We have an integrator fitting out a plant where small LCD panels are glued onto prisms. They need a six-axis motorized positioning stage, about 60 a year. It takes a panel, carries it up to the prism and lines it up while a camera measures the error, so fine steps matter more than absolute accuracy. Chuck and panel weigh 2 kg. The panel's centre sits 60 mm in front of our mounting face and 237 mm above the bench, and all three rotations should turn about that point. The chuck needs M4 holes on a 60 mm square and M3 on 40 and 30 mm squares. The bench has M6 threads on 200 x 180 mm.

Usable travel: at least 85 mm toward the prism, ±5 mm sideways, ±12 mm vertically and ±3° about each axis. Speeds are 10 mm/s forward and 1 mm/s on the other two slides, then 8°/s roll, 2.8°/s yaw and 3.8°/s pitch. I want 300 N from each slide drive, and 6, 9 and 7 N·m for roll, yaw and pitch. Full motor steps no coarser than 2.5 µm and 0.002°. The panel mustn't sink when the power goes off, and a technician must be able to turn every axis by hand. Without leads it has to stay within 280 mm wide and 400 mm high over its travel, and 400 mm deep when drawn back. One person lifts it in, so 18 kg at most. The room is clean and dry; controller, drivers and a 24 V supply sit in the customer's cabinet.

We're a small milling shop with three-axis machines. We can't grind guideways, and one fitter builds these. Try to keep the build cost under €12,000.

# The design

**What the loads ask for**

The payload is 20 N. With its centre of mass anywhere between the mounting face and the panel, its moment about the pitch axis is at most 20 × 0.06 = 1.2 N·m, so the requested 7 N·m governs. On the slides the 300 N governs. A stalled motor is worse still, and stops and brackets have to be sized for that.

The camera closes the loop, so I leave out encoders. What remains is fine steps and no play.

**Six axes in series**

A hexapod would give six axes from six equal legs. But no leg is an axis that a technician could turn by hand, and every small correction would move all six motors. I stack the axes instead: the long forward slide Z at the bottom, then sideways X, vertical Y, roll, yaw and pitch. Z gets the widest footing, with rails 100 mm apart.

Yaw and pitch could turn on plain pivots behind the mounting face. Even a pivot in the face itself would shift the panel centre by 60 × sin 3° = 3.1 mm, which eats most of the ±5 mm sideways travel. So both are goniometers on curved ways centred on the panel. Each is 26 mm high, and their radii are 102 and 76 mm. The difference equals the height, so both arcs share one centre. Roll turns in a 35 × 95 × 15 mm crossed roller ring whose axis passes through the same point.

**Steps and drives**

A 0.72° five-phase motor on a 1 mm lead moves 2 µm a full step. A 1.8° motor would move 5 µm. The rotations are driven by a screw pushing a pin at an arm's end; 0.002° at 2 µm needs an arm of at least 57 mm. Roll gets 68 mm (0.0017°), while pitch and yaw use their way radii (0.0015° and 0.0011°).

The slides' 42 mm motors hold 0.18 N·m. At 90% efficiency that is 2π × 0.18 × 0.9 / 0.001 = about 1,000 N at stall, and 300 N takes 53 mN·m. The rotations' 28 mm motors hold 0.05 N·m, or about 280 N; their rated torques need 88 to 92 N at the pin. The fastest screw turns at 10 rev/s.

I choose ground ball screws. A sliding nut would hold Y by friction, but it tends to stick and jump at 2 µm steps. Each screw runs in a fixed bearing pair beside its motor on the slides and roll, and at the far end on the goniometers. Slit couplings join motor and screw. Every motor has a rear shaft with a hand knob.

**Guideways**

X and Y run on crossed roller ways 156 mm long. Their cages are 120 mm long, which leaves 36 mm in all, and a cage moves half as far as its slide. Z would shift a cage by 50 mm, so Z gets size 15 profile rails with recirculating blocks. All guideways are bought ground. Set screws press one rail of each roller pair inward, and the rail is then tightened.

**No play at the tangent arms**

A pin in a plain slot has clearance, and that would swallow several steps. An adjustable gib would cost the fitter time on every unit. Instead each fork's slot is ground 0.04 mm narrower than its 3 mm pin, with one thin flank acting as a spring. The roll jaw is 1.8 mm thick, 4.5 mm wide and about 8 mm long: 3 × 210,000 × 2.19 × 0.04 / 8³ = 108 N, above the 88 N needed. Each tilt fork has two 1.3 mm jaws of about 50 N. The forks are 42CrMo4, hardened and ground.

**Y without a brake**

Head and payload weigh about 59 N and turn the Y screw with 59 × 0.001 / 2π = 9 mN·m at most. I order that nut preloaded, with 10 to 18 mN·m of drag; bearings and motor detent add about 6 by estimate. That saves a brake only while the nut keeps its drag, so a spring has to help it.

**Bodies for sixty a year**

Castings would need a pattern for each body and still be milled on every seat. At 60 a year and this price I mill the bodies from 6061 plate and anodise them. Pockets get corner radii that ordinary cutters reach. Caps and flags are laser cut, and covers are folded from 5052. The stop blocks, yokes, posts and collars are stainless, the tilt bearing housings and the Z retainer brass.

A solid riser with its feet would weigh 6.7 kg. Pockets from below, leaving a 6 mm roof and an 8 mm rib, take out about 3.8 kg. Without them the stage would exceed 18 kg.

**Ends of travel and leads**

Each axis has one board with three slotted photo interrupters: two limits and home. A flag darkens them, so a broken wire reads as a limit. Mechanical stops lie beyond them. Each axis ends in one keyed 12-pole plug, fed by a 5 mm motor lead and a 4.2 mm sensor lead. Nylon clamps hold the bundles on column and bed.

**Building and servicing it**

One fitter works best with units that are finished on the bench. Each slide drive comes together there: bracket, bearings, cap, screw, nut and motor. The Z drive is lowered onto dowels, the saddle follows with its X drive, then the X table, column and carriage. The roll stage goes on next. Each goniometer is built, preloaded and tested face up, then set on two dowels. Winding it to either stop uncovers two of its four screws, so it also comes off as a unit. Covers and leads go on last.

**Check against the brief**

- Payload 2 kg: to be tested. The pitch drive needs 1.2 N·m of its 7 N·m, but I haven't worked out how far the whole stack sags.
- Panel centre 60 mm ahead and 237 mm up, rotations about it: met by geometry (76 + 10 − 26 = 60 mm). How truly the axes cross is to be tested.
- Chuck and bench holes: met, on 60, 40 and 30 mm squares and 200 × 180 mm. Screws may enter the face's M4 holes by only 4.5 mm, as rails lie beneath.
- Travel between limit sensors: met, with 98.5 mm, ±5.5 mm and ±13.5 mm; roll ±3.5°, yaw ±3.1°, pitch ±4.2°, against 85, ±5 and ±12 mm and ±3°. Yaw's margin is thin, so its flags have to be set to about 0.1 mm.
- Speeds, 300 N and the torques: to be tested. Static torque is ample, but the motors lose torque at 10 rev/s, and jaw force depends on a 0.04 mm grind. Pitch's jaws give about 100 N for its 92 N, so a slot 0.004 mm too wide frees the pin; they have to get thicker.
- Steps: met, 2 µm and at most 0.0017°, where 2.5 µm and 0.002° are allowed.
- No sinking without power: missed; it rests on nut drag, which may fall with wear, and the other 6 mN·m alone wouldn't hold 9. So a spring between column and carriage must carry the head's own 39 N, which leaves 20 × 0.001 / 2π = 3 mN·m for the payload. I still have to work out the room for it, its two ends, and how far its pull drops over the travel: the other 6 mN·m hold 37 N, so the spring must always carry more than 59 − 37 = 22 N. Pitch can drop too: the payload turns its screw with 1.2 / 0.076 × 0.001 / 2π = 2.5 mN·m, and unless detent and drag are shown to hold that, its nut needs preload.
- Hand turning: met, a knob on each axis.
- Size: met, still without the Y spring. Width is 239 of 280 mm with X and roll at their ends, height 349 of 400 mm with Y up, depth 340 of 400 mm drawn back.
- Mass: 16 kg by estimate, to be weighed.
- 24 V supply: not shown. The motors' drivers need 9 A, which the customer has yet to confirm, and the sensor boards also need 5 V from the cabinet. A small 24-to-5 V converter for that isn't in the parts list yet; it is to give 0.5 A, and the boards take 6 × 0.048 = 0.29 A.
- Cost: not costed; parts and hours have to be summed against the €12,000. Milled plate, bought guideways, no brake and no encoders serve it.

Weak spots I accept: the slides have no bellows, which suits only a clean room. The leads hang free behind the clamps and follow Z; their bending life is still to be worked out. The roll stop is small and stays open: a full stall against it, 280 × 68 / 15.7 = about 1,200 N, can overload one of its M3 screws, so it backs up the limit sensors and doesn't replace them. It needs a longer plate and M4 screws before release.

I haven't put the Y spring into the model below, and I won't release the stage without it.

design.py (build123d, millimetres) builds the pieces and their assembly, and ends with product, the parts list, where each made piece names the folder of its shop programs. Its other words: bodies: what moves as one, the first standing still; joins: how the copies of a body hold; joints: a tree, each at 0 in the pose drawn; stops: copies that meet at the end of a range; loops: pins that close a linkage; couples: gears, screws, belts and cables; cables: drawn only; order: each copy with the way it comes from, and how far; show: about six seconds of the product at work; carries: the load of its use; yearly: how many are made in a year; spec: the ratings, loads, sizes and flows of such a product; drives: what moves each axis; tools: tool points with their payload. Part 1 of 4:

FILE: design.py
"""Six-axis alignment stage: slides Z, X and Y carry a roll stage and two crossed goniometers."""
from collections import defaultdict, namedtuple
from contextlib import contextmanager
from math import atan, cos, degrees, radians, sin, sqrt, tan

from build123d import *


# ---------------------------------------------------------------- sizes
PITCH = {2: 0.4, 2.5: 0.45, 3: 0.5, 4: 0.7, 5: 0.8, 6: 1.0, 8: 0.75}  # M8 is fine, for the tilt nuts
CLEARANCE = {2: 2.4, 2.5: 2.9, 3: 3.4, 4: 4.5, 5: 5.5, 6: 6.6}
COUNTERBORE = {2: 4.3, 2.5: 5.1, 3: 6.1, 4: 7.8, 5: 9.5, 6: 11}
CAP_HEAD = {2: (3.8, 1.5), 2.5: (4.5, 2), 3: (5.5, 2.5), 4: (7, 3), 5: (8.5, 4), 6: (10, 5)}
PAN_HEAD = {2: (4, 1.6), 3: (5.6, 2.4), 4: (8, 3.1)}
WASHERS = {3: (3.2, 7, 0.5), 5: (5.3, 10, 1)}
COUNTERSINK_M3 = 6.8
LOCK_WASHER, COVER_SCREW_L = (6, 0.4), 6  # serrated, to DIN 6798 A, as pressed flat under an M3 head
LEAD_IN, PRESS, SLIP, JOURNAL_PRESS = 0.3, -0.02, 0.02, 0.006
NIP, END_FLOAT = 0.3, 0.5  # a fixed pair, 0 to 0.2 under its width, stands proud of its seat, so that its cap preloads it; a support bearing floats
DOWEL_IN, SMALL_DOWEL_IN = 7, 4.5  # dowels 4 x 12 and 3 x 8 are pressed so deep, to the end of their reamed holes
STOP_PIN, STOP_PIN_HEAD = (6, 20), (10, 2)  # headed pins to ISO 2341
SCREW_LEAD = 1
SHEET, BEND_R = 1, 1


def grid(us, vs):
    return [(u, v) for u in us for v in vs]


def both(half, about=0):
    return (about - half, about + half)


def circle_of(diameter, count, first=0):
    return [(diameter / 2 * cos(radians(first + k * 360 / count)), diameter / 2 * sin(radians(first + k * 360 / count))) for k in range(count)]


# Riser, bed and long slide Z
BASE_W, BASE_L, RISER_H, BED_T = 160, 278, 52, 15
FOOT_SPAN, FOOT_L, FOOT_T = 220, 200, 15
FOOT_HOLES = grid(both(100), (88, 268))
BED_TOP = RISER_H + BED_T
CHANNEL_W, CHANNEL_DEPTH = 62, 3
BED_EDGE_SCREWS = grid(both(70), (10, 86))
BED_CHANNEL_SCREWS = grid(both(22), (215,))
BED_SCREW_SEAT = 5.5
BED_CLAMP = (65, 7.5)  # the clamp's foot lies behind the leads
RAIL_X, RAIL_W, RAIL_H, RAIL_L, RAIL_SEAT = 50, 15, 12.5, 276, 7.2
RAIL_HOLES = range(20, 261, 60)
RAIL_DOWELS, RAIL_DOWEL_IN = grid([x - RAIL_W / 2 - 2 for x in both(RAIL_X)], (19, 259)), 8.5
BLOCK_H, BLOCK_W, BLOCK_Y, BLOCK_HOLES = 24, 34, 32, grid(both(13), both(13))
BLOCK_DOWELS = grid((BLOCK_W / 2 + 2 - RAIL_X,), both(BLOCK_Y))  # the saddle's reference edge on the left blocks
Z_SCREW_H, Z_RANGE = 81, (-2, 98)
SUPPORT_Y, SUPPORT_T, SUPPORT_SCREW_X, SUPPORT_SEAT, RETAINER_SCREW_X = 25, 10, 20, -6.5, 11.5
SUPPORT_DOWELS = grid(both(12), (SUPPORT_T / 2,))  # they set the front support in line with the motor bracket
STOP_X, STOP_H, STOP_L, STOP_SEAT, STOP_YS, STOP_SCREW_L = -73, 7.5, 14, 2.5, (36, 188), 35
STOP_SPIGOT_D, STOP_SPIGOT_L = 8, 2
DOG_Y, DOG_W, DOG_T, DOG_REACH, DOG_BEVEL, DOG_SCREWS = -6, 14, 3, 10.5, 1.5, grid(both(3.25), (8,))
DOG_PLAY = 0.2  # less than its screws have, so the slot's flank takes the blow
GUARD_T, GUARD_H, GUARD_LIP = 1.5, 37, 7
GUARD_BLOCK, GUARD_YS, GUARD_SCREW_H, GUARD_BLOCK_SCREWS = 10, (27, 260), 6, grid((0,), both(5.5))
Z_BOARD_Y, Z_FLAG_Y, BOARD_SPACER_D, BOARD_SPACER_L = 128, 58, 5, 10
Z_FLAG_LIFT = 0.4  # these flags run on over the board's screws

# Straight crossed roller ways, the same for X and Y
WAY_L, WAY_W, WAY_H, WAY_OFFSET, WAY_ROLLER, WAY_GAP = 156, 15, 11, 41, 5, 0.5
WAY_HOLES, WAY_HOLE_OFFSET, WAY_END_SCREW, WAY_SEAT, WAY_SINK = (-63, -21, 21, 63), 10, 7.5, 1.2, 4.5
RIDGE, SKIRT, PRELOAD_GAP = WAY_OFFSET - WAY_W, WAY_OFFSET + WAY_W, 0.2
INNER_ROW, OUTER_ROW = WAY_OFFSET - WAY_HOLE_OFFSET, WAY_OFFSET + WAY_HOLE_OFFSET

# Saddle and X table
SADDLE_Y, SADDLE_Z, TABLE_D = 165, BED_TOP + BLOCK_H, 128
SADDLE_SEAT, SADDLE_RELIEF, SADDLE_PAD_X, BLOCK_SCREW_SEAT, Z_NUT_SEAT = 11.5, 4, 73, 6, 17.5
Z_NUT_L, Z_NUT_SCREW_X = 16, 16
X_WAY_Z = SADDLE_Z + SADDLE_SEAT + WAY_H / 2
TABLE_TOP = 127
TABLE_H = TABLE_TOP - X_WAY_Z
X_TRAVEL, X_STOP_PINS, X_STOP_H = 6, grid(both(54), (7,)), 17.5
X_BRACKET_SCREWS, X_BRACKET_DOWELS, X_FOOT_BACK = grid((-16.5,), (26, 40)), grid((-16.5,), (3.5, 33)), -6
X_NUT_AT, X_NUT_SCREWS, X_FOOT, X_NUT_FOOT_T = 96, grid(both(7), (-11, 18)), 22, 6
X_DOWEL_IN = 8
X_COVER_SCREWS, X_MOUNT_SCREWS, X_BLOCK_TOP = (3.5, 39.5), grid(both(16.5), (39.5,)), 10
X_COVER_L, X_COVER_LINE = 122, [(-21, -8), (-21, 21.5), (2, 37), (21, 37)]
X_BOARD_AT, X_MOUNT_T = 67, 4

# Column, carriage and vertical slide Y
COLUMN_Y, COLUMN_W, COLUMN_D, COLUMN_H, COLUMN_BEVEL = 128, 128, 90, 180, 5
WEB_T, POCKET_W, POCKET_FLOOR, POCKET_R, COVE_R = 14, 88, 15, 28, 8
NICHE_FLOOR, NICHE_YS = 8, (25.5, 66)
COLUMN_SIDE_SCREWS, COLUMN_FLOOR_SCREWS = grid(both(57), NICHE_YS), grid((0,), (27.5, 68))
COLUMN_DOWELS = grid(both(30), (46,))
SLOT_W, CABLE_CLAMP = 45, (-58, 170)
CARRIAGE_Y, CARRIAGE_Z, CARRIAGE_W, CARRIAGE_BEVEL = 104, 228, 127, 1
Y_WAY_Y = COLUMN_Y - WAY_H / 2
Y_TRAVEL, Y_STOP_PIN = 15, -71
Y_BRACKET_SCREWS, Y_BRACKET_DOWELS, Y_FOOT, Y_FLANGE_T = grid((-27.5,), (12, 23, 34)), grid((-27.5,), (4, 42)), 23, 8
Y_NUT_AT, Y_NUT_SCREWS, Y_NUT_DOWEL, Y_NUT_TOP = 88, grid((9.5, 15.5), (4, 17)), (1, 10.5), 15.5
Y_NUT_FOOT = -Y_FOOT - (COLUMN_W - CARRIAGE_W) / 2
Y_VANE_SCREWS, Y_VANE_SEAT = grid((-14.5,), (5, 16)), -17
Y_VANE = [(-11, 20), (-18.5, 20), (-18.5, -6), (-36.5, -6), (-36.5, -22), (-18, -22), (-11, -15)]
Y_BOARD_Y, Y_BOARD_Z = 164.6, 190
Y_COVER_L, Y_COVER_LINE = 124, [(22, -21), (22, 21), (-46, 21), (-46, -21)]
Y_COVER_SCREW, Y_TAB_SCREW, Y_TAB_W, Y_TAB_L = (0, 39.5), (-38, 14.5), 12, 12

# Roll stage
AXIS_Z, ROLL_PLATE_Y, ROLL_PLATE_T, ROLL_HOUSING_Y, ROLL_SIZE = 237, 72, 10, 84, 100
ROLL_HOUSING_T, ROLL_HOUSING_W = CARRIAGE_Y - ROLL_HOUSING_Y, 102
RING_BORE, RING_D, RING_T, RING_RACE, RING_PROUD, RING_SINK = 35, 95, 15, 66, 1, 4.4
RING_INNER_HOLES, RING_OUTER_HOLES = circle_of(45, 8, 22.5), circle_of(83, 8, 22.5)
HOUSING_SCREWS, HOUSING_NOTCH = grid(both(45), both(45)), 10
HOUSING_DOWELS = grid(both(41.5), (0,))
ROLL_STOP_SCREWS, ROLL_STOP_T = grid((4,), both(7.5)), 4
SHELF_T, SHELF_SINK, SHELF_SCREWS = 7, 3.3, [(33, 4.5), (33, 14.5), (-17, 10)]
ROLL_BRACKET_SCREWS, ROLL_FOOT = grid((3,), (9, 33)), 23
MINI_Y, MINI_H, MINI_RAIL_HOLES, MINI_BLOCK_HOLES = 9.5, 8, grid((-15, 0, 15), (0,)), grid(both(6.5), both(6))
ROLL_NUT_X, ROLL_PIN_X, ROLL_ARM, ROLL_NUT_T, ROLL_PIN_IN = 6, 4, 68, 8, 6.4
ROLL_FORK_T, ROLL_FORK_SCREWS, ROLL_FORK_SINK = 4.5, grid(both(9.5), (53, 59.5)), 3.1
ROLL_JAW_T, ROLL_JAW_ROOT, ROLL_JAW_TIP = 1.8, 60, ROLL_ARM + 2.5
ROLL_FLAGS, ROLL_LIP_T = [(-19.5, 1), (-2, 1), (19.5, -1)], 3
ROLL_MOUNT_SCREW_X, ROLL_MOUNT_T = 22, 19
ROLL_COVER_FROM, ROLL_COVER_TO, ROLL_COVER_SCREW, ROLL_COVER_LOW_SCREW = 27, 102, 35, -7
ROLL_COVER_SKIRT, ROLL_COVER_TAIL, ROLL_COVER_TAIL_W = 12, 29, 18
TILT = 3

# Goniometers: x along the screw, z from the base's underside toward the pivot
GONIO, GONIO_T, GONIO_SCREW_H = 70, 26, 10
PITCH_R, YAW_R = 76, 102
ARC_W, ARC_H, ARC_OFFSET, ARC_ROLLER = 9, 8, 22, 3
ARC_HOLES, ARC_HOLE_OFFSET, ARC_END_SCREW, ARC_SINK, ARC_SEAT_FROM = (-22.5, -7.5, 7.5, 22.5), 5, 4.2, 3.3, 23.5
PLATE_HOLES = grid(both(30), both(30))
GONIO_SCREWS, GONIO_SCREW_SEAT, GONIO_DOWELS = grid(both(31), both(31)), 3, [(18, 25), (-18, -25)]
TILT_STOP = 8.5  # the nut's travel to each hard stop, where the table has uncovered two of the base's screws
HOUSING_T, HOUSING_SINK, HOUSING_HOLES = 6, 3, grid(both(14), (-3.5,))
HOUSING_PILOT = 2  # the fixed pair lies in the base's bore, and stands so far out of it to centre its housing
SUPPORT_PILOT = HOUSING_PILOT - NIP - END_FLOAT  # the same for the support bearing
POST_GAP, POST_SINK, POST_D, POSTS, MOTOR_PLATE_T, MOTOR_PLATE_SINK = 24, 1.5, 8, grid(both(23.5), (-5,)), 8, 2.7
POST_L, POST_SEAT = POST_GAP + 2 * POST_SINK, POST_D + 2 * SLIP
MOTOR_PLATE_SIDE = [(17, -15), (29, -10), (29, 0), (17, 15)]
LEAD_GUARD_SCREWS, LEAD_GUARD_TAP = grid((5.5, 13.5), (MOTOR_PLATE_T / 2,)), 4.7
FORK_PIN_X, FORK_SCREWS, FORK_TOP, FORK_BRIDGE, FORK_TOE = -1, grid((4,), both(8.5)), 20.5, 17.3, 7.5
PIN_D, PINCH, TILT_JAW_T, JAW_ROOT_R = 3, 0.04, 1.3, 1.3  # each fork's slot is ground PINCH narrower than its pin, which springs the thin jaw open
JAW_LAND, JAW_RELIEF = 2, 0.15  # the ground lands end so far past the pin
YOKE_W, YOKE_PLAY, FORK_W = 16, 0.05, 25.4
FORK_LEG, FORK_ENDS = ((YOKE_W + YOKE_PLAY) / 2, FORK_W / 2), both(8)
CLAMP_PLATE, CLAMP_PLATE_T, CLAMP_PLATE_SINK = (12.5, 23), 3.3, 2.1
GONIO_FLAGS = [(-18, 1), (-2, 1), (18, -1)]
PLATE_Y = ROLL_PLATE_Y - 2 * GONIO_T
PIVOT = (0, ROLL_PLATE_Y - GONIO_SCREW_H - YAW_R, AXIS_Z)

# Drives: z runs from the motor's flange along the screw
Motor = namedtuple("Motor", "frame corner holes thread front stack rear rotor socket_h socket_l")
BIG = Motor(42, 4, grid(both(15.5), both(15.5)), 3, 8, 21, 9, 24, 9, 14)
SMALL = Motor(28, 1.5, grid(both(11.5), both(11.5)), 2.5, 6.5, 18.5, 7, 15, 6, 8)
MOTOR_PILOT, MOTOR_SHAFT, MOTOR_SHAFT_L, SHAFT_FLAT = 22, 5, 15, 2
KNOB_D, KNOB_L, KNOB_GAP, KNOB_SCREW = 21, 22, 1.5, 5
BIG_BEARING, SMALL_BEARING, BIG_SHOULDER, SMALL_SHOULDER = (6, 15, 5), (4, 11, 4), 12.5, 8.5
Nut = namedtuple("Nut", "screw body length flange flats flange_t holes")
NUT_8 = Nut(8, 14, 12, 27, 18, 4, grid(both(9.1), both(5.25)))
NUT_6 = Nut(6, 11, 8.5, 23, 15, 3.5, grid(both(7.35), both(4.25)))
SLEEVE_NUT_D, NUT_NOSE_D, NUT_NOSE, GONIO_SCREW_D = 9, 8, (1, 6), 5
SCREW_START, COUPLING_AT, ROLL_SCREW_START, ROLL_COUPLING_AT = 17, 16, 15.5, 13
SMALL_END_D = 3  # the small screws' coupling end passes through an M4 x 0.5 nut
BRACKET_L, BRACKET_PLATE, BRACKET_BLOCK, BRACKET_WEB = 46, 7, 13, -12
CAP_T, CAP_SCREWS = 4, grid(both(10.5), both(5.5))
ROLL_BRACKET_L, ROLL_CAP_T, ROLL_CAP_SCREWS = 41, 3, grid(both(8.5), (0,))
MOTOR_MOUNT_L, MOTOR_MOUNT_PLATE, SHIM_T = 25.5, 5, 1
MOTOR_MOUNT_SCREWS, MOTOR_MOUNT_SINK, MOTOR_MOUNT_SPIGOT = [(10.7, 3), (-10.7, -3)], 4.8, (17, 2.5)
COLLAR_D, COLLAR_BORE, COLLAR_L = 5.5, 4.1, 3.5
TILT_COLLAR_L, TILT_PAIR_SEAT = 2, 2 * SMALL_BEARING[2] - HOUSING_PILOT
GONIO_END = MOTOR_PLATE_T + POST_GAP

# Sensor sets: x along the travel, y out from the mounting face, z from the board toward the flags
BOARD_L, BOARD_W, BOARD_T, BOARD_H, BOARD_SCREW_X = 72, 12, 1.6, 6.5, 27
SENSOR_XS, SOCKET_X = (-21.5, 0, 21.5), -33
SENSOR_H, SENSOR_FLOOR = 7.5, 1.5  # a deep slot, as the flags of the three rotations rise on their arcs
HOLDER_SCREWS, HOLDER_WALL_H, HOLDER_H = grid(both(12), (-2.8,)), 12, 16
GUARD_SCREWS, SENSOR_GUARD_W, SENSOR_GUARD_LIP = grid(both(20), (5.9,)), 14.5, 3.5
FLAG_T, FLAG_H, FLAG_ROW, FLAG_HOLES, FLAG_INSET = 0.5, 6, 16.6, both(2.75), 4
FLAG, FLAG_SETTING = [(-5.5, -2.5), (5.5, -2.5), (5.5, 13), (2, 13), (2, 2.5), (-5.5, 2.5)], 0.5
FLAG_BAR_SCREW_X = 26
GONIO_BOARD_Z = GONIO_T - FLAG_INSET - FLAG_ROW


def frame(origin, x_dir, z_dir):
    return Plane(origin, x_dir=x_dir, z_dir=z_dir).location


# Where the links and their drives stand
BED = Pos(0, 0, RISER_H)
SADDLE = Pos(0, SADDLE_Y, SADDLE_Z)
TABLE = Pos(0, SADDLE_Y, X_WAY_Z)
COLUMN = Pos(0, COLUMN_Y, TABLE_TOP)
CARRIAGE = Pos(0, CARRIAGE_Y, CARRIAGE_Z)
Y_WAYS = frame((0, Y_WAY_Y, CARRIAGE_Z), (0, 0, 1), (0, -1, 0))
ROLL_HOUSING = Pos(0, ROLL_HOUSING_Y, AXIS_Z)
SHELF = ROLL_HOUSING * Pos(0, 0, ROLL_SIZE / 2)
ROLL_PLATE = Pos(0, ROLL_PLATE_Y, AXIS_Z)
YAW = frame((0, ROLL_PLATE_Y, AXIS_Z), (1, 0, 0), (0, -1, 0))
PITCH_STAGE = frame((0, ROLL_PLATE_Y - GONIO_T, AXIS_Z), (0, 0, 1), (0, -1, 0))
Z_SUPPORT = Pos(0, SUPPORT_Y, Z_SCREW_H)
Z_DRIVE = frame((0, BASE_L, Z_SCREW_H), (1, 0, 0), (0, -1, 0))
X_DRIVE = frame((43, SADDLE_Y + TABLE_D / 2 + X_FOOT, 113), (0, -1, 0), (-1, 0, 0))
Y_DRIVE = frame((-COLUMN_W / 2 - Y_FOOT, 124, 264), (0, -1, 0), (0, 0, -1))
ROLL_DRIVE = frame((-64, 87, AXIS_Z + 80), (0, 1, 0), (1, 0, 0))
GONIO_DRIVE = frame((-GONIO / 2 - GONIO_END, 0, GONIO_SCREW_H), (0, 1, 0), (1, 0, 0))
Z_NUT_AT = BASE_L - SADDLE_Y - Z_NUT_L / 2
ROLL_NUT_AT = ROLL_NUT_X - ROLL_NUT_T / 2 - ROLL_DRIVE.position.X
GONIO_SENSORS = Pos(0, GONIO / 2, GONIO_BOARD_Z)
MOTOR_PLATE_SLANT = (Vector(MOTOR_PLATE_SIDE[3]) - Vector(MOTOR_PLATE_SIDE[2])).normalized()
LEAD_GUARD = frame(MOTOR_PLATE_SIDE[2], MOTOR_PLATE_SLANT, (0, 0, 1))
Z_BOARD = frame((SADDLE_PAD_X - FLAG_H, Z_BOARD_Y, BED_TOP + BOARD_SPACER_L), (0, -1, 0), (0, 0, 1))
Z_SENSORS = Z_BOARD * Pos(0, 0, Z_FLAG_LIFT)
X_SENSORS = frame((X_DRIVE.position.X - X_BOARD_AT, SADDLE_Y + TABLE_D / 2 - FLAG_INSET + FLAG_ROW, TABLE_TOP), (1, 0, 0), (0, -1, 0))
Y_SENSORS = frame((-COLUMN_W / 2, Y_BOARD_Y, Y_BOARD_Z), (0, 0, 1), (0, -1, 0))
ROLL_SENSORS = frame((0, CARRIAGE_Y - ROLL_MOUNT_T, AXIS_Z - ROLL_SIZE / 2 - FLAG_INSET - FLAG_ROW), (-1, 0, 0), (0, 0, 1))

# ---------------------------------------------------------------- features
SIDES = {"+X": (1, 0, 0), "-X": (-1, 0, 0), "+Y": (0, 1, 0), "-Y": (0, -1, 0), "+Z": (0, 0, 1), "-Z": (0, 0, -1)}
CUT = Mode.SUBTRACT


def on(side, level, points):
    """Places on the face that looks toward side and lies at level; points give the other two coordinates."""
    k = "XYZ".index(side[1])
    return [Plane((*p[:k], level, *p[k:]), z_dir=SIDES[side]).location for p in points]


def within(place, spots):
    return [place * spot for spot in spots]


def transferred(spots, source, target):
    """A hole pattern of the piece at source, in the coordinates of its mate at target."""
    return within(target.inverse() * source, spots)


def section_plane(axis, level):
    return {"X": Plane.YZ.offset(level), "Y": Plane.XZ.offset(-level), "Z": Plane.XY.offset(level)}[axis]


def prism(axis, span, outline, mode=Mode.ADD, radius=0, bevel=0):
    """An outline extruded along an axis; a third number at a corner rounds it."""
    with BuildSketch(section_plane(axis, span[0])) as profile:
        Polygon(*[p[:2] for p in outline], align=None)
        for p in outline:
            if len(p) == 3:
                fillet(profile.vertices().sort_by_distance(p[:2])[0], p[2])
        if radius:
            fillet(profile.vertices(), radius)
        if bevel:
            chamfer(profile.vertices(), bevel)
    extrude(profile.sketch, span[1] - span[0], dir=SIDES["+" + axis], mode=mode)


def block(x, y, z, mode=Mode.ADD, along="Z", radius=0, bevel=0):
    """A block between limits; its edges along one axis may be rounded or bevelled."""
    spans = [x, y, z]
    span = spans.pop("XYZ".index(along))
    (u0, u1), (v0, v1) = spans
    prism(along, span, [(u0, v0), (u1, v0), (u1, v1), (u0, v1)], mode, radius, bevel)


def slot(axis, span, start, end, width):
    with BuildSketch(section_plane(axis, span[0])) as profile:
        SlotCenterPoint(((start[0] + end[0]) / 2, (start[1] + end[1]) / 2), end, width)
    extrude(profile.sketch, span[1] - span[0], dir=SIDES["+" + axis], mode=CUT)


def turned(outline, spots=(Location(),), mode=Mode.ADD):
    """An outline of (radius, height) revolved about the z axis of each spot."""
    with BuildPart(mode=Mode.PRIVATE) as body:
        with BuildSketch(Plane.XZ):
            Polygon(*outline, align=None)
        revolve(axis=Axis.Z)
    with Locations(*spots):
        add(body.part, mode=mode)


def rod(d, span, spots=(Location(),), mode=Mode.ADD, bore=0):
    turned([(bore / 2, span[0]), (d / 2, span[0]), (d / 2, span[1]), (bore / 2, span[1])], spots, mode)


def drill_point(d, depth):
    return [(d / 2, -depth), (0, -depth - d / 2 / tan(radians(59)))]


def bore(spots, d, depth):
    """A through hole, or one with a flat floor."""
    rod(d, (-depth, 0), spots, CUT)


def drill(spots, d, depth):
    turned([(0, 0), (d / 2, 0), *drill_point(d, depth)], spots, CUT)


def tap(spots, m, depth, through=0):
    """A tapped hole. Its core runs two pitches further, or through a wall of the thickness given."""
    core = m - PITCH[m]
    end = [(core / 2, -through), (0, -through)] if through else drill_point(core, depth + 2 * PITCH[m])
    turned([(0, 0), (m / 2, 0), (m / 2, -depth), (core / 2, -depth), *end], spots, CUT)


def tap_through(spots, m, wall):
    bore(spots, m, wall)


def clear(spots, m, wall):
    bore(spots, CLEARANCE[m], wall)


def counterbore(seats, m, above, below):
    """A cap screw's hole about the seat of its head."""
    head, shank = COUNTERBORE[m] / 2, CLEARANCE[m] / 2
    turned([(0, above), (head, above), (head, 0), (shank, 0), (shank, -below), (0, -below)], seats, CUT)


def seat(spots, d, depth):
    """A fitted bore with a lead-in."""
    turned([(0, 0), (d / 2 + LEAD_IN, 0), (d / 2, -LEAD_IN), (d / 2, -depth), (0, -depth)], spots, CUT)


def dowel_hole(spots, d, depth):
    """A blind reamed hole; the drill runs a little further, and leaves a shoulder."""
    pilot = round(d) - 0.2
    turned([(0, 0), (d / 2, 0), (d / 2, -depth), (pilot / 2, -depth), *drill_point(pilot, depth + 1)], spots, CUT)


STOP_PIN_SINK = STOP_PIN_HEAD[1] + 0.1


def stop_pin_hole(spots, wall):
    """The pin slips in by hand, and the piece that is bolted over its head keeps it there."""
    bore(spots, STOP_PIN_HEAD[0] + 0.2, STOP_PIN_SINK)
    bore(spots, STOP_PIN[0] + SLIP, wall)


def fork_flanks(pin_x, stock=0):
    """The sprung and the rigid flank of a tangent fork's slot."""
    return pin_x - PIN_D / 2 + PINCH + stock, pin_x + PIN_D / 2 - stock


def fork_slot(pin_x, pin_z, root, stock):
    """The slot's outline from land to land, round its relieved root."""
    inward = 1 if root > pin_z else -1
    land = pin_z + inward * JAW_LAND
    (sprung, rigid), (left, right) = fork_flanks(pin_x, stock), fork_flanks(pin_x, -JAW_RELIEF)
    return [(sprung, land), (left, land + inward), (left, root, JAW_ROOT_R), (right, root, JAW_ROOT_R), (right, land + inward), (rigid, land)]


def about_pivot(radius, arc, span, mode):
    """A cylinder of radius arc about the pivot of the goniometer of that radius."""
    with BuildSketch(section_plane("Y", span[0])) as profile:
        with Locations(Location((0, GONIO_SCREW_H + radius), 90)):
            Circle(arc)
    extrude(profile.sketch, span[1] - span[0], dir=SIDES["+Y"], mode=mode)


def folded(axis, span, line, side, t=SHEET):
    """Sheet folded along the line of its inner face; the metal lies on that side of the line."""
    corners = [Vector(p) for p in line]
    normals = [(b - a).normalized().rotate(Axis.Z, 90 if side == Side.LEFT else -90) for a, b in zip(corners, corners[1:])]
    mitres = [normals[0], *((a + b) / (1 + a.dot(b)) for a, b in zip(normals, normals[1:])), normals[-1]]
    outer = [tuple(p + mitre * t)[:2] for p, mitre in zip(corners, mitres)][::-1]
    prism(axis, span, [line[0], *((*p, BEND_R * t) for p in line[1:-1]), line[-1], outer[0], *((*p, BEND_R * t + t) for p in outer[1:-1]), outer[-1]])


CENTRE = [(0, 0)]


def flag_screws(flags, level):
    return on("+Y", level, [(u + du, FLAG_ROW) for u, _ in flags for du in FLAG_HOLES])


Z_FLAGS = [(Z_BOARD_Y - SADDLE_Y + Z_FLAG_Y, 1), (Z_BOARD_Y - SADDLE_Y - Z_FLAG_Y, -1)]
FLAG_BAR_SCREWS = grid(both(FLAG_BAR_SCREW_X), (FLAG_ROW,))
Z_BRACKET_SCREWS, Z_BRACKET_DOWELS = grid(both(24.5), (8, 38)), grid(both(24.5), (23,))


# ---------------------------------------------------------------- base and long slide
def make_riser():
    roof, rib, cells = 6, 8, [(17, (8, 95)), (8, (101, 208)), (8, (222, 270))]
    half, foot, front = BASE_W / 2, FOOT_SPAN / 2, BASE_L - FOOT_L
    with BuildPart() as riser:
        block(both(half), (0, BASE_L), (0, RISER_H))
        chamfer(riser.edges().filter_by(Axis.Z).group_by(Axis.Y)[0], 1)
        for s in (-1, 1):
            prism("Z", (0, FOOT_T), [(s * (half - 1), front - 10), (s * half, front - 10), (s * half, front, 7.5), (s * foot, front, 1), (s * foot, BASE_L, 1), (s * (half - 1), BASE_L)])
            for wall, cell in cells:
                block((s * rib / 2, s * (half - wall)), cell, (0, RISER_H - roof), CUT, radius=11)  # lightening pockets
        clear(on("+Z", FOOT_T, FOOT_HOLES), 6, FOOT_T)
        tap(on("+Z", RISER_H, BED_EDGE_SCREWS + BED_CHANNEL_SCREWS), 6, 12)
    return riser.part


def make_bed():
    channel = BED_T - CHANNEL_DEPTH
    pocket = Z_SCREW_H - BIG.frame / 2 - RISER_H
    spare = [(-75, 25), (-73, 140), (-73, 152), (-73, 176), (-73, 238)]
    with BuildPart() as bed:
        block(both(BASE_W / 2), (0, BASE_L), (0, BED_T), bevel=1)
        block(both(CHANNEL_W / 2), (0, BASE_L), (channel, BED_T), CUT)
        block(both(29.2), (BASE_L - BRACKET_L - 6, BASE_L + 6), (pocket, BED_T), CUT, radius=5.5)
        counterbore(on("+Z", BED_SCREW_SEAT, BED_EDGE_SCREWS + BED_CHANNEL_SCREWS), 6, BED_T, BED_SCREW_SEAT)
        tap(on("+Z", BED_T, grid(both(RAIL_X), RAIL_HOLES)), 4, 10)
        dowel_hole(on("+Z", BED_T, RAIL_DOWELS), 4 + PRESS, RAIL_DOWEL_IN)
        tap(on("+Z", channel, grid(both(SUPPORT_SCREW_X), (SUPPORT_Y + SUPPORT_T / 2,))), 4, 7)
        dowel_hole(z_support_dowels(), 4 + PRESS, DOWEL_IN)
        tap_through(transferred(on("+Y", -BIG.frame / 2, Z_BRACKET_SCREWS), Z_DRIVE, BED), 4, pocket)
        bore(z_bracket_dowels(), 4 + PRESS, pocket)  # these pins stop on the press table
        bore(on("+Z", BED_T, grid((STOP_X,), STOP_YS)), STOP_SPIGOT_D + 0.1, STOP_SPIGOT_L + 0.2)
        tap(on("+Z", BED_T, grid((STOP_X,), STOP_YS)), 3, 8.5)
        tap(on("+Z", BED_T, spare), 3, 7)
        tap(on("+Y", BASE_L, [BED_CLAMP]), 4, 8)
        tap(on("+Z", BED_T, [((BASE_W - GUARD_BLOCK) / 2, y + dy) for y in GUARD_YS for _, dy in GUARD_BLOCK_SCREWS]), 3, 7)
        tap(on("+Z", BED_T, grid((Z_SENSORS.position.X + BOARD_H,), both(BOARD_SCREW_X, Z_BOARD_Y))), 2, 5.5)
    return bed.part


def z_bracket_dowels():
    return transferred(on("+Y", -BIG.frame / 2, Z_BRACKET_DOWELS), Z_DRIVE, BED)


def z_support_dowels():
    return on("+Z", BED_T - CHANNEL_DEPTH, [(x, SUPPORT_Y + y) for x, y in SUPPORT_DOWELS])


def make_z_support():
    """Carries the front end of the long screw; its origin is on the screw, in its front face."""
    floor, ear, top, half, foot = BED_TOP - CHANNEL_DEPTH - Z_SCREW_H, -2, 11, 15, 25
    with BuildPart() as support:
        prism("Y", (0, SUPPORT_T), [(-foot, floor), (foot, floor), (foot, ear), (half, ear), (half, top), (-half, top), (-half, ear), (-foot, ear)])
        seat(on("+Y", SUPPORT_T, CENTRE), BIG_BEARING[1], BIG_BEARING[2] + 2 * END_FLOAT)
        bore(on("+Y", SUPPORT_T, CENTRE), 11, SUPPORT_T)
        clear(on("+Y", SUPPORT_T, grid(both(RETAINER_SCREW_X), (0,))), 3, SUPPORT_T)
        counterbore(on("+Z", SUPPORT_SEAT, grid(both(SUPPORT_SCREW_X), (SUPPORT_T / 2,))), 4, ear - SUPPORT_SEAT, SUPPORT_SEAT - floor)
        dowel_hole(on("-Z", floor, SUPPORT_DOWELS), 4 + SLIP, 6)
    return support.part


def make_z_retainer():
    width, height, thickness = 30, 20, 7.5
    with BuildPart() as retainer:
        block(both(width / 2), (0, thickness), both(height / 2), along="Y", bevel=1)
        bore(on("+Y", thickness, CENTRE), 10.5, thickness)
        tap_through(on("+Y", thickness, grid(both(RETAINER_SCREW_X), (0,))), 3, thickness)
    return retainer.part


def make_stop_block():
    width, height = 10, 11
    with BuildPart() as stop:
        block(both(width / 2), both(STOP_L / 2), (0, height))
        rod(STOP_SPIGOT_D, (-STOP_SPIGOT_L, 0))
        counterbore(on("+Z", STOP_SEAT, CENTRE), 3, height, STOP_SEAT + STOP_SPIGOT_L)
        tap_through(on("-Y", -STOP_L / 2, [(0, STOP_H)]), 3, STOP_L / 2)
        clear(on("+Y", STOP_L / 2, [(0, STOP_H)]), 3, STOP_L / 2)
    return stop.part


def make_stop_dog():
    """It is let into the saddle's end, whose slot takes the stalled motor's 1000 N; the screws only keep it there."""
    tongue, top, bottom = 21.5, 12, -21
    with BuildPart() as dog:
        prism("Y", both(DOG_W / 2), [(-DOG_T, bottom), (DOG_REACH, bottom), (DOG_REACH, tongue), (0, tongue), (0, top), (-DOG_T, top)])
        chamfer(dog.edges().filter_by(Axis.Z).group_by(Axis.X)[-1], DOG_BEVEL)
        clear(on("-X", -DOG_T, DOG_SCREWS), 3, DOG_T + DOG_REACH)
    return dog.part


def make_guard_block():
    with BuildPart() as post:
        block(both(GUARD_BLOCK / 2), both(9), (0, GUARD_BLOCK))
        clear(on("+Z", GUARD_BLOCK, GUARD_BLOCK_SCREWS), 3, GUARD_BLOCK)
        tap(on("+X", GUARD_BLOCK / 2, [(0, GUARD_SCREW_H)]), 3, 6)
    return post.part


def make_side_guard():
    with BuildPart() as guard:
        folded("Y", (0, BASE_L), [(0, 0), (0, GUARD_H), (GUARD_T - GUARD_LIP, GUARD_H)], Side.RIGHT, GUARD_T)
        for y in GUARD_YS:
            slot("X", (0, GUARD_T), (y, BED_T + GUARD_SCREW_H), (y, BED_T + GUARD_SCREW_H + 4), CLEARANCE[3])
    return guard.part


# ---------------------------------------------------------------- slide drives
def motor_bracket(top=9.5):
    """Motor plate and bearing block, common to the three slides."""
    block(both(BIG.frame / 2), (BRACKET_WEB, BIG.frame / 2), (0, BRACKET_PLATE))
    block(both(BIG.frame / 2), (-BIG.frame / 2, 0), (0, BRACKET_PLATE))
    block(both(BIG.frame / 2), (BRACKET_WEB, top), (BRACKET_L - BRACKET_BLOCK, BRACKET_L))


def motor_bracket_bores(buried):
    """Pilot and bearing seat; a motor screw that lies in the web gets a window and a hole for its key."""
    seat(on("-Z", 0, CENTRE), MOTOR_PILOT + SLIP, BRACKET_PLATE)
    clear(on("-Z", 0, BIG.holes), BIG.thread, BRACKET_PLATE)
    seat(on("+Z", BRACKET_L, CENTRE), BIG_BEARING[1], 2 * BIG_BEARING[2] - NIP)
    bore(on("+Z", BRACKET_L, CENTRE), BIG_SHOULDER, BRACKET_BLOCK)
    tap(on("+Z", BRACKET_L, CAP_SCREWS), 3, 7)
    for x, window in buried:
        block(window, (-Y_FOOT, BRACKET_WEB), (BRACKET_PLATE, 22), CUT, along="Y", radius=2.1)
        bore(on("+Z", BRACKET_L, [(x, BIG.holes[0][1])]), 3.4, BRACKET_L - 20)


def make_z_bracket():
    with BuildPart() as bracket:
        motor_bracket()
        block(both(29), (-BIG.frame / 2, BRACKET_WEB), (0, BRACKET_L))
        motor_bracket_bores([(x, both(5, x)) for x in both(15.5)])
        clear(on("+Y", BRACKET_WEB, Z_BRACKET_SCREWS), 4, 9)
        bore(on("+Y", BRACKET_WEB, Z_BRACKET_DOWELS), 4 + SLIP, 9)
    return bracket.part


def make_x_bracket():
    """Two dowels take a stall's 1000 N and its moment, 750 N each."""
    half = BIG.frame / 2
    with BuildPart() as bracket:
        motor_bracket(X_BLOCK_TOP)
        block((X_FOOT_BACK, X_FOOT), (-half, BRACKET_WEB), (0, BRACKET_L))
        block((-half, X_FOOT_BACK), (-half, -9.5), (BRACKET_PLATE, BRACKET_L), CUT)  # clears the Z motor's plate and screws at the rear stop
        motor_bracket_bores([(15.5, (10.5, 26))])
        clear(on("-X", X_FOOT_BACK, X_BRACKET_SCREWS), 4, X_FOOT - X_FOOT_BACK)
        dowel_hole(on("+X", X_FOOT, X_BRACKET_DOWELS), 4 + SLIP, 4.5)
        tap(on("-X", -half, grid((0,), X_COVER_SCREWS)), 3, 6)
        tap(on("+Y", X_BLOCK_TOP, X_MOUNT_SCREWS), 3, 5)
    return bracket.part


def make_y_bracket():
    half = BIG.frame / 2
    with BuildPart() as bracket:
        motor_bracket()
        block(both(half), (-Y_FOOT, BRACKET_WEB), (0, BRACKET_L))
        block((-33.5, -half), (-Y_FOOT, Y_FLANGE_T - Y_FOOT), (0, BRACKET_L))
        block(both(10), (0, half), (BRACKET_L - BRACKET_BLOCK, BRACKET_L))
        block((-44, -half), (8, 19.5), (0, BRACKET_PLATE))  # arm for the cover's tab
        motor_bracket_bores([(15.5, (10.5, 26)), (-15.5, both(4, -15.5))])
        clear(on("+Y", Y_FLANGE_T - Y_FOOT, Y_BRACKET_SCREWS), 4, Y_FLANGE_T)
        bore(on("+Y", Y_FLANGE_T - Y_FOOT, Y_BRACKET_DOWELS), 4 + SLIP, Y_FLANGE_T)
        tap(on("+Y", half, [Y_COVER_SCREW]), 3, 6)
        tap_through(on("-Z", 0, [Y_TAB_SCREW]), 3, BRACKET_PLATE)
    return bracket.part


def make_bearing_cap():
    with BuildPart() as cap:
        block(both(15), both(9.5), (0, CAP_T), bevel=1)
        bore(on("+Z", CAP_T, CENTRE), BIG_SHOULDER, CAP_T)
        clear(on("+Z", CAP_T, CAP_SCREWS), 3, CAP_T)
    return cap.part


def make_z_nut_block():
    top = SADDLE_Z + SADDLE_RELIEF - Z_SCREW_H
    with BuildPart() as nut_block:
        block(both(21), (-11, top), (0, Z_NUT_L))
        seat(on("-Z", 0, CENTRE), NUT_8.body + SLIP, Z_NUT_L)
        tap(on("-Z", 0, NUT_8.holes), 3, 7)
        tap(on("+Y", top, grid(both(Z_NUT_SCREW_X), (Z_NUT_L / 2,))), 4, 8)
    return nut_block.part


def make_x_nut_block():
    """Four screws about the line of thrust grip with 2200 N; their play lets the nut find the screw first."""
    length, foot, (start, end) = 12, X_FOOT - X_NUT_FOOT_T, (-16, 23)
    with BuildPart() as nut_block:
        prism("Y", both(10.5), [(-12, 0), (foot, 0, 3.2), (foot, start), (X_FOOT, start), (X_FOOT, end), (foot, end), (foot, length, 2.1), (-12, length)])
        seat(on("-Z", 0, CENTRE), NUT_6.body + SLIP, length)
        tap(on("-Z", 0, NUT_6.holes), 3, 7.5, through=length)
        clear(on("-X", foot, X_NUT_SCREWS), 4, X_NUT_FOOT_T)
    return nut_block.part


def make_y_nut_block():
    length, foot = 21, Y_NUT_FOOT
    with BuildPart() as nut_block:
        prism("Z", (0, length), [(19.5, foot), (19.5, Y_NUT_TOP), (-10, Y_NUT_TOP), (-10, Y_VANE_SEAT), (-19, Y_VANE_SEAT), (-19, foot + 1), (-3, foot + 1), (-3, foot)])
        seat(on("-Z", 0, CENTRE), NUT_8.body + SLIP, length)
        tap(on("-Z", 0, [(y, x) for x, y in NUT_8.holes]), 3, 7)
        clear(on("+Y", Y_NUT_TOP, Y_NUT_SCREWS), 3, Y_NUT_TOP - foot)
        dowel_hole(on("-Y", foot, [Y_NUT_DOWEL]), 4 + PRESS, DOWEL_IN)
        tap_through(on("+Y", Y_VANE_SEAT, Y_VANE_SCREWS), 3, 6)
    return nut_block.part


# ---------------------------------------------------------------- cross slide
def make_saddle():
    half_x, half_y = BASE_W / 2, TABLE_D / 2
    top, land = SADDLE_SEAT + WAY_H - WAY_GAP, SADDLE_SEAT - 1
    side = [(half_y, 0), (half_y, land), (WAY_OFFSET, land), (WAY_OFFSET, SADDLE_SEAT), (RIDGE, SADDLE_SEAT), (RIDGE, top)]
    with BuildPart() as saddle:
        prism("X", both(half_x), side + [(-y, z) for y, z in reversed(side)])
        block(both(24.5), (-half_y - 10, 40), (0, SADDLE_RELIEF), CUT, radius=6)  # passes over the front support
        block((-half_x, -SADDLE_PAD_X), both(half_y), (0, SADDLE_RELIEF), CUT)
        block((SADDLE_PAD_X, half_x), both(half_y), (0, 6), CUT)
        for x, y in X_STOP_PINS:
            slot("Z", (top - 9, top), (x - 8, y), (x + 8, y), 8.4)
        tap_through(x_stop_screws(half_x), 4, 18)
        counterbore(saddle_block_screws(), 4, top, BLOCK_SCREW_SEAT)
        dowel_hole(on("-Z", 0, BLOCK_DOWELS), 4 + PRESS, DOWEL_IN)
        counterbore(on("+Z", Z_NUT_SEAT, grid(both(Z_NUT_SCREW_X), (0,))), 4, top, Z_NUT_SEAT)
        tap_through(on("+Z", SADDLE_SEAT, grid(WAY_HOLES, both(INNER_ROW))), 4, SADDLE_SEAT)
        tap(transferred(on("-X", X_FOOT, X_BRACKET_SCREWS), X_DRIVE, SADDLE), 4, 8)
        dowel_hole(x_bracket_dowels(), 4 + PRESS, X_DOWEL_IN)
        block((-half_x - 5, DOG_REACH - half_x), both((DOG_W + DOG_PLAY) / 2, DOG_Y), (0, top), CUT, radius=2.1)
        tap(on("-X", DOG_REACH - half_x, [(DOG_Y + y, z) for y, z in DOG_SCREWS]), 3, 8)
        tap(transferred(flag_screws(Z_FLAGS, FLAG_H), Z_SENSORS, SADDLE), 2, 4.5)
        tap(on("-Y", -half_y, grid((-9, 3), (7.5,))), 2.5, 4)
    return saddle.part


def x_bracket_dowels():
    return transferred(on("-X", X_FOOT, X_BRACKET_DOWELS), X_DRIVE, SADDLE)


def x_stop_screws(reach):
    spot = [(X_STOP_PINS[0][1], X_STOP_H)]
    return on("-X", -reach, spot) + on("+X", reach, spot)


def saddle_block_screws():
    return on("+Z", BLOCK_SCREW_SEAT, [(x + dx, y + dy) for x, y in grid(both(RAIL_X), both(BLOCK_Y)) for dx, dy in BLOCK_HOLES])


def make_x_table():
    """Its origin lies midway between the two ways."""
    half_x, half_y, seat_z = BASE_W / 2, TABLE_D / 2, WAY_H / 2
    bottom = -seat_z - WAY_GAP
    with BuildPart() as table:
        block(both(half_x), both(half_y), (bottom, TABLE_H), bevel=0.8)
        block(both(half_x), (-SKIRT - PRELOAD_GAP, SKIRT), (bottom, seat_z), CUT)
        block(both(half_x), both(WAY_OFFSET), (bottom, seat_z + WAY_GAP), CUT)
        counterbore(x_rail_screws(), 4, WAY_SINK, TABLE_H - WAY_SINK - seat_z)
        tap_through(on("-Y", -half_y, grid(WAY_HOLES, (0,))), 4, half_y - SKIRT)
        tap_through(transferred(on("+Z", 0, COLUMN_SIDE_SCREWS + COLUMN_FLOOR_SCREWS), COLUMN, TABLE), 5, TABLE_H)
        dowel_hole(transferred(on("+Z", 0, COLUMN_DOWELS), COLUMN, TABLE), 4 + PRESS, DOWEL_IN)
        stop_pin_hole(on("+Z", TABLE_H, X_STOP_PINS), TABLE_H)
        tap(transferred(on("-X", X_FOOT, X_NUT_SCREWS), X_DRIVE * Pos(0, 0, X_NUT_AT), TABLE), 4, half_y - SKIRT)
        tap(transferred(on("+Y", 0, FLAG_BAR_SCREWS), X_SENSORS, TABLE), 2, 4.7)
    return table.part


def x_rail_screws():
    return on("+Z", TABLE_H - WAY_SINK, grid(WAY_HOLES, both(OUTER_ROW)))


def make_x_cover():
    with BuildPart() as cover:
        folded("Z", (0, X_COVER_L), X_COVER_LINE, Side.LEFT)
        clear(on("-X", X_COVER_LINE[0][0] - SHEET, grid((0,), X_COVER_SCREWS)), 3, SHEET)
    return cover.part


def make_cage_stop():
    """It lies under a rail's end screw and shuts the vee: the rollers reach 3.4 from the way's middle, its edge 1."""
    with BuildPart() as stop:
        block((0, SHEET), both(WAY_END_SCREW - 1), both(WAY_H / 2 - 0.5), along="X", radius=1)
        clear(on("+X", SHEET, CENTRE), 4, SHEET)
    return stop.part


def make_x_sensor_mount():
    start, end = BRACKET_L - BRACKET_BLOCK, X_BOARD_AT + 17
    with BuildPart() as mount:
        prism("Y", (0, X_MOUNT_T), [(-20, start), (20, start), (20, BRACKET_L), (11, BRACKET_L, 3.2), (11, end), (1, end), (1, BRACKET_L, 3.2), (-20, BRACKET_L)])
        clear(on("+Y", X_MOUNT_T, X_MOUNT_SCREWS), 3, X_MOUNT_T)
        tap_through(x_holder_screws(), 2.5, X_MOUNT_T)
    return mount.part


def x_holder_screws():
    return transferred(on("+Y", 0, HOLDER_SCREWS), X_SENSORS, X_DRIVE * Pos(0, X_BLOCK_TOP, 0))


# ---------------------------------------------------------------- column and vertical slide
def make_column():
    half, front = COLUMN_W / 2, WAY_GAP - WAY_H
    ways = CARRIAGE_Z - TABLE_TOP
    side = [(RIDGE, front), (RIDGE, 0), (WAY_OFFSET, 0), (WAY_OFFSET, WAY_GAP), (half, WAY_GAP), (half, COLUMN_D)]
    niche_w, niche_top, niche_depth, niche_r = 29, 48, 14, 10.5
    lifting_hole, slot_ends = (31, 164), (73.5, 150.5)
    spare_m4 = [(22, 119), (38, 112), (22, 78), (38, 71), (12, 102), (12, 90)]
    spare_m3 = [(71, 169), (71, 149), (71, 129), (71, 109), (31, 149), (7, 168), (7, 157), (6, 38), (6, 28)]
    with BuildPart(mode=Mode.PRIVATE) as pocket:
        prism("Y", (WEB_T, COLUMN_D), [(-POCKET_W / 2, POCKET_FLOOR, POCKET_R), (POCKET_W / 2, POCKET_FLOOR, POCKET_R), (POCKET_W / 2, 2 * COLUMN_H, POCKET_R), (-POCKET_W / 2, 2 * COLUMN_H, POCKET_R)])
        fillet(pocket.faces().sort_by(Axis.Y)[0].edges(), COVE_R)
    with BuildPart() as column:
        prism("Z", (0, COLUMN_H), side + [(-x, y) for x, y in reversed(side)])
        chamfer(column.edges().filter_by(Axis.X).group_by(Axis.Z)[-1].sort_by(Axis.Y)[-1], COLUMN_BEVEL)
        add(pocket.part, mode=CUT)
        slot("Y", (front, WEB_T), (0, slot_ends[0]), (0, slot_ends[1]), SLOT_W)
        stop = ways + Y_STOP_PIN
        slot("Y", (front, front + 9.5), (0, stop - Y_TRAVEL + 0.2), (0, stop + Y_TRAVEL - 0.2), 6.4)  # ends the travel
        for face, s in (("-X", -1), ("+X", 1)):
            for y in NICHE_YS:
                y0, y1 = both(niche_w / 2, y)
                prism("X", sorted((s * half, s * (half - niche_depth))), [(y0, NICHE_FLOOR, 4.2), (y1, NICHE_FLOOR, 4.2), (y1, niche_top, niche_r), (y0, niche_top, niche_r)], CUT)
            bore(on(face, s * half, [lifting_hole]), 21, half - POCKET_W / 2)
        tap(on("+X", half, spare_m4), 4, 8)
        tap(on("+X", half, spare_m3), 3, 6)
        tap(transferred(on("+Y", -Y_FOOT, Y_BRACKET_SCREWS), Y_DRIVE, COLUMN), 4, 9)
        dowel_hole(y_bracket_dowels(), 4 + PRESS, DOWEL_IN)
        tap(transferred(on("+Y", 0, HOLDER_SCREWS), Y_SENSORS, COLUMN), 2.5, 5)
        clear(column_way_screws(), 4, WEB_T)
        tap(on("+Y", WEB_T, grid(both(25), (175,))), 4, 8)
        tap(on("+Y", COLUMN_D, grid(both(CABLE_CLAMP[0]), (CABLE_CLAMP[1], 92))), 4, 8)
        clear(on("-Z", 0, COLUMN_SIDE_SCREWS), 5, NICHE_FLOOR)
        clear(on("-Z", 0, COLUMN_FLOOR_SCREWS), 5, POCKET_FLOOR)
        dowel_hole(on("-Z", 0, COLUMN_DOWELS), 4 + SLIP, 6)
    return column.part

def y_bracket_dowels():
    return transferred(on("+Y", -Y_FOOT, Y_BRACKET_DOWELS), Y_DRIVE, COLUMN)


def column_way_screws():
    return on("+Y", WEB_T, grid(both(INNER_ROW), [CARRIAGE_Z - TABLE_TOP + z for z in WAY_HOLES]))


def make_carriage():
    half, depth = CARRIAGE_W / 2, COLUMN_Y - CARRIAGE_Y
    plate, axis = depth - WAY_H, AXIS_Z - CARRIAGE_Z
    spare_front, spare_side = grid(both(57.5), (35.5, 3, -16.5, -50)), [(9.5, 16.5), (9.5, -24.5), *grid((4.5, 10.5), (-56, -69))]
    nut = Y_DRIVE * Pos(0, 0, Y_NUT_AT)
    key = transferred(on("+Y", Y_NUT_FOOT, [Y_NUT_DOWEL]), nut, CARRIAGE)[0].position
    with BuildPart() as carriage:
        block(both(half), (0, depth), both(WAY_L / 2))
        chamfer(carriage.edges().filter_by(Axis.Z).group_by(Axis.Y)[0], CARRIAGE_BEVEL)
        block((-SKIRT, SKIRT + PRELOAD_GAP), (plate, depth), both(WAY_L / 2), CUT)
        block(both(WAY_OFFSET), (plate - WAY_GAP, depth), both(WAY_L / 2), CUT)
        slot("Y", (0, plate), (0, axis - 14), (0, axis + 14), SLOT_W)
        counterbore(on("-Y", WAY_SINK, grid(both(OUTER_ROW), WAY_HOLES)), 4, WAY_SINK, plate - WAY_SINK)
        tap_through(on("+X", half, grid((Y_WAY_Y - CARRIAGE_Y,), WAY_HOLES)), 4, half - SKIRT)
        tap(transferred(on("-Y", ROLL_HOUSING_T, HOUSING_SCREWS), ROLL_HOUSING, CARRIAGE), 4, 7)
        dowel_hole(transferred(on("-Y", ROLL_HOUSING_T, HOUSING_DOWELS), ROLL_HOUSING, CARRIAGE), 4 + PRESS, DOWEL_IN)
        stop_pin_hole(on("-Y", 0, [(0, Y_STOP_PIN)]), plate)
        tap(transferred(roll_mount_screws(-ROLL_MOUNT_T), ROLL_SENSORS, CARRIAGE), 3, 7)
        tap(transferred(on("+Y", Y_NUT_FOOT, Y_NUT_SCREWS), nut, CARRIAGE), 3, 7)
        slot("X", (-half, 5.3 - half), (key.Y - 0.5, key.Z), (key.Y + 0.5, key.Z), 4 + SLIP)  # takes the thrust from the nut block's dowel, and lets it align
        tap(on("-Y", 0, spare_front), 5, 7)
        tap(on("+X", half, spare_side), 3, 5)
    return carriage.part


def make_y_cover():
    outer = Y_COVER_LINE[1][1]
    with BuildPart() as cover:
        folded("Z", (BEND_R, BEND_R + Y_COVER_L), Y_COVER_LINE, Side.RIGHT)
        folded("X", both(Y_TAB_W / 2, Y_TAB_SCREW[0]), [(outer, 5), (outer, 0), (outer - Y_TAB_L, 0)], Side.LEFT)
        clear(on("+Y", outer + SHEET, [Y_COVER_SCREW]), 3, SHEET)
        clear(on("-Z", -SHEET, [Y_TAB_SCREW]), 3, SHEET)
    return cover.part


def make_y_vane():
    with BuildPart() as vane:
        prism("Y", (0, SHEET), Y_VANE)
        clear(on("+Y", SHEET, Y_VANE_SCREWS), 3, SHEET)
    return vane.part


# ---------------------------------------------------------------- roll stage
def make_roll_housing():
    half_x, half_z, floor = ROLL_HOUSING_W / 2, ROLL_SIZE / 2, RING_T - RING_PROUD
    with BuildPart() as housing:
        block(both(half_x), (0, ROLL_HOUSING_T), both(half_z))
        for sx, sz in grid((-1, 1), (-1, 1)):
            block((sx * 39, sx * 60), (0, HOUSING_NOTCH), (sz * 38, sz * 60), CUT, along="Y", radius=5.5)
        seat(on("-Y", 0, CENTRE), RING_D + SLIP, floor)
        bore(on("-Y", 0, CENTRE), RING_RACE + 4, ROLL_HOUSING_T)
        tap_through(on("-Y", floor, RING_OUTER_HOLES), 4, ROLL_HOUSING_T - floor)
        bore(on("-Y", floor, HOUSING_DOWELS), 4 + SLIP, ROLL_HOUSING_T - floor)
        clear(on("-Y", HOUSING_NOTCH, HOUSING_SCREWS), 4, ROLL_HOUSING_T - HOUSING_NOTCH)
        tap(on("+Z", half_z, SHELF_SCREWS[:2]), 3, 6)
        tap_through(on("+Z", half_z, SHELF_SCREWS[2:]), 3, 8)
        tap_through(on("+X", half_x, ROLL_STOP_SCREWS), 3, 6)
        tap(on("+X", half_x, grid((8,), both(20.5))), 3, 4)
    return housing.part


def make_roll_stop():
    with BuildPart() as stop:
        block((0, ROLL_STOP_T), (-5, 11), both(12), along="X", bevel=1)
        clear(on("+X", ROLL_STOP_T, ROLL_STOP_SCREWS), 3, ROLL_STOP_T)
    return stop.part


def goniometer_seat(stage):
    tap(within(stage, on("+Z", 0, GONIO_SCREWS)), 3, 5.8)
    dowel_hole(within(stage, on("+Z", 0, GONIO_DOWELS)), 3 + PRESS, SMALL_DOWEL_IN)


def make_roll_plate():
    half, top, shoulder = ROLL_SIZE / 2, 63, 36
    boss = ROLL_HOUSING_Y - RING_PROUD - ROLL_PLATE_Y
    spare = [(s * x, t * z) for x, z in ((29.5, 38.5), (38.5, 29.5)) for s, t in grid((-1, 1), (-1, 1))]
    with BuildPart() as plate:
        prism("Y", (0, ROLL_PLATE_T), [(-half, -half), (half, -half), (half, half), (shoulder, top), (-shoulder, top), (-half, half)])
        prism("Y", (ROLL_PLATE_T - ROLL_LIP_T, ROLL_PLATE_T), [(-32, 1 - half), (-32, -half), (-26, -half, 3.2), (-26, -half - 7), (26, -half - 7), (26, -half, 3.2), (32, -half), (32, 1 - half)])
        rod(56, (0, boss - ROLL_PLATE_T), on("+Y", ROLL_PLATE_T, CENTRE))
        rod(RING_BORE - SLIP, (0, 3), on("+Y", boss, CENTRE))
        bore(on("-Y", 0, CENTRE), RING_BORE - 3, boss + 3)
        block(both(15), (ROLL_PLATE_T - ROLL_FORK_T, ROLL_PLATE_T), (48.5, top + 5), CUT, along="Y", radius=3.2)
        for x, z in ROLL_FORK_SCREWS[::2]:
            slot("Y", (0, ROLL_FORK_SINK), (x, z), (x, top + 2), 6.4)
        clear(on("-Y", 0, ROLL_FORK_SCREWS), 3, ROLL_PLATE_T)
        counterbore(on("-Y", RING_SINK, RING_INNER_HOLES), 4, RING_SINK, boss - RING_SINK)
        clear(on("-Y", 0, HOUSING_SCREWS), 4, ROLL_PLATE_T)  # a key reaches the housing's screws
        goniometer_seat(ROLL_PLATE.inverse() * YAW)
        tap(on("-Y", 0, spare), 4, 6)
        tap_through(transferred(flag_screws(ROLL_FLAGS, FLAG_H), ROLL_SENSORS, ROLL_PLATE), 2, ROLL_LIP_T)
    return plate.part


def make_roll_fork(stock=0):
    """The tangent arm's end, hardened and ground on both flanks. The thin jaw is a spring that holds the drive pin to the other with 100 N."""
    (sprung, rigid), half, foot, shoulder = fork_flanks(ROLL_PIN_X, stock), 13, 49.5, 63
    back, root, tip = fork_flanks(ROLL_PIN_X, -JAW_RELIEF)[0] - ROLL_JAW_T, ROLL_JAW_ROOT, ROLL_JAW_TIP
    with BuildPart() as fork:
        prism("Y", (0, ROLL_FORK_T), [(-half, foot, 2.5), (half, foot, 2.5), (half, shoulder), (10, tip), (rigid, tip), *reversed(fork_slot(ROLL_PIN_X, ROLL_ARM, root, stock)),
                                      (sprung, tip), (back, tip), (back, root, JAW_ROOT_R), (-4, root, JAW_ROOT_R), (-4, shoulder), (-half, shoulder)])
        tap_through(on("-Y", 0, ROLL_FORK_SCREWS), 3, ROLL_FORK_T)
    return fork.part


def make_roll_shelf():
    with BuildPart() as shelf:
        block((ROLL_DRIVE.position.X, 37.5), (0, 19), (0, SHELF_T))
        counterbore(on("+Z", SHELF_T - SHELF_SINK, SHELF_SCREWS), 3, SHELF_SINK, SHELF_T)
        counterbore(transferred(roll_bracket_screws(), ROLL_DRIVE, SHELF), 3, SHELF_SINK, SHELF_T)
        tap(on("+Z", SHELF_T, [(ROLL_NUT_X + x, MINI_Y) for x, _ in MINI_RAIL_HOLES]), 2, 4.5)
    return shelf.part


def roll_bracket_screws():
    return on("-Y", SHELF_SINK - SHELF_T - ROLL_FOOT, ROLL_BRACKET_SCREWS)


def make_roll_bracket():
    """The bearing block on its foot. The lock nut stands out of its face, and is tightened and locked before the motor mount goes on."""
    half, face, heel = SMALL.frame / 2, MOTOR_MOUNT_L + SHIM_T, -3
    with BuildPart() as bracket:
        prism("Z", (face, ROLL_BRACKET_L), [(-half, half), (-half, -half), (heel, -half), (heel, -ROLL_FOOT), (half, -ROLL_FOOT), (half, half)])
        block((heel, half), (-ROLL_FOOT, -half - 0.5), (4, face))
        seat(on("-Z", face, CENTRE), MOTOR_MOUNT_SPIGOT[0] + 2 * SLIP, 2)
        tap(on("-Z", face, MOTOR_MOUNT_SCREWS), SMALL.thread, 9.2)
        clear(on("+Z", ROLL_BRACKET_L, SMALL.holes), SMALL.thread, ROLL_BRACKET_L - face)  # for the key
        seat(on("+Z", ROLL_BRACKET_L, CENTRE), SMALL_BEARING[1], 2 * SMALL_BEARING[2] - NIP)
        bore(on("+Z", ROLL_BRACKET_L, CENTRE), SMALL_SHOULDER, ROLL_BRACKET_L - face)
        tap(on("+Z", ROLL_BRACKET_L, ROLL_CAP_SCREWS), 3, 6)
        tap(on("+Y", half, [(0, ROLL_COVER_SCREW)]), 3, 6)
        tap(on("-X", -half, [(ROLL_COVER_LOW_SCREW, ROLL_COVER_SCREW)]), 3, 6)
        tap(on("-Y", -ROLL_FOOT, ROLL_BRACKET_SCREWS), 3, 7)
    return bracket.part
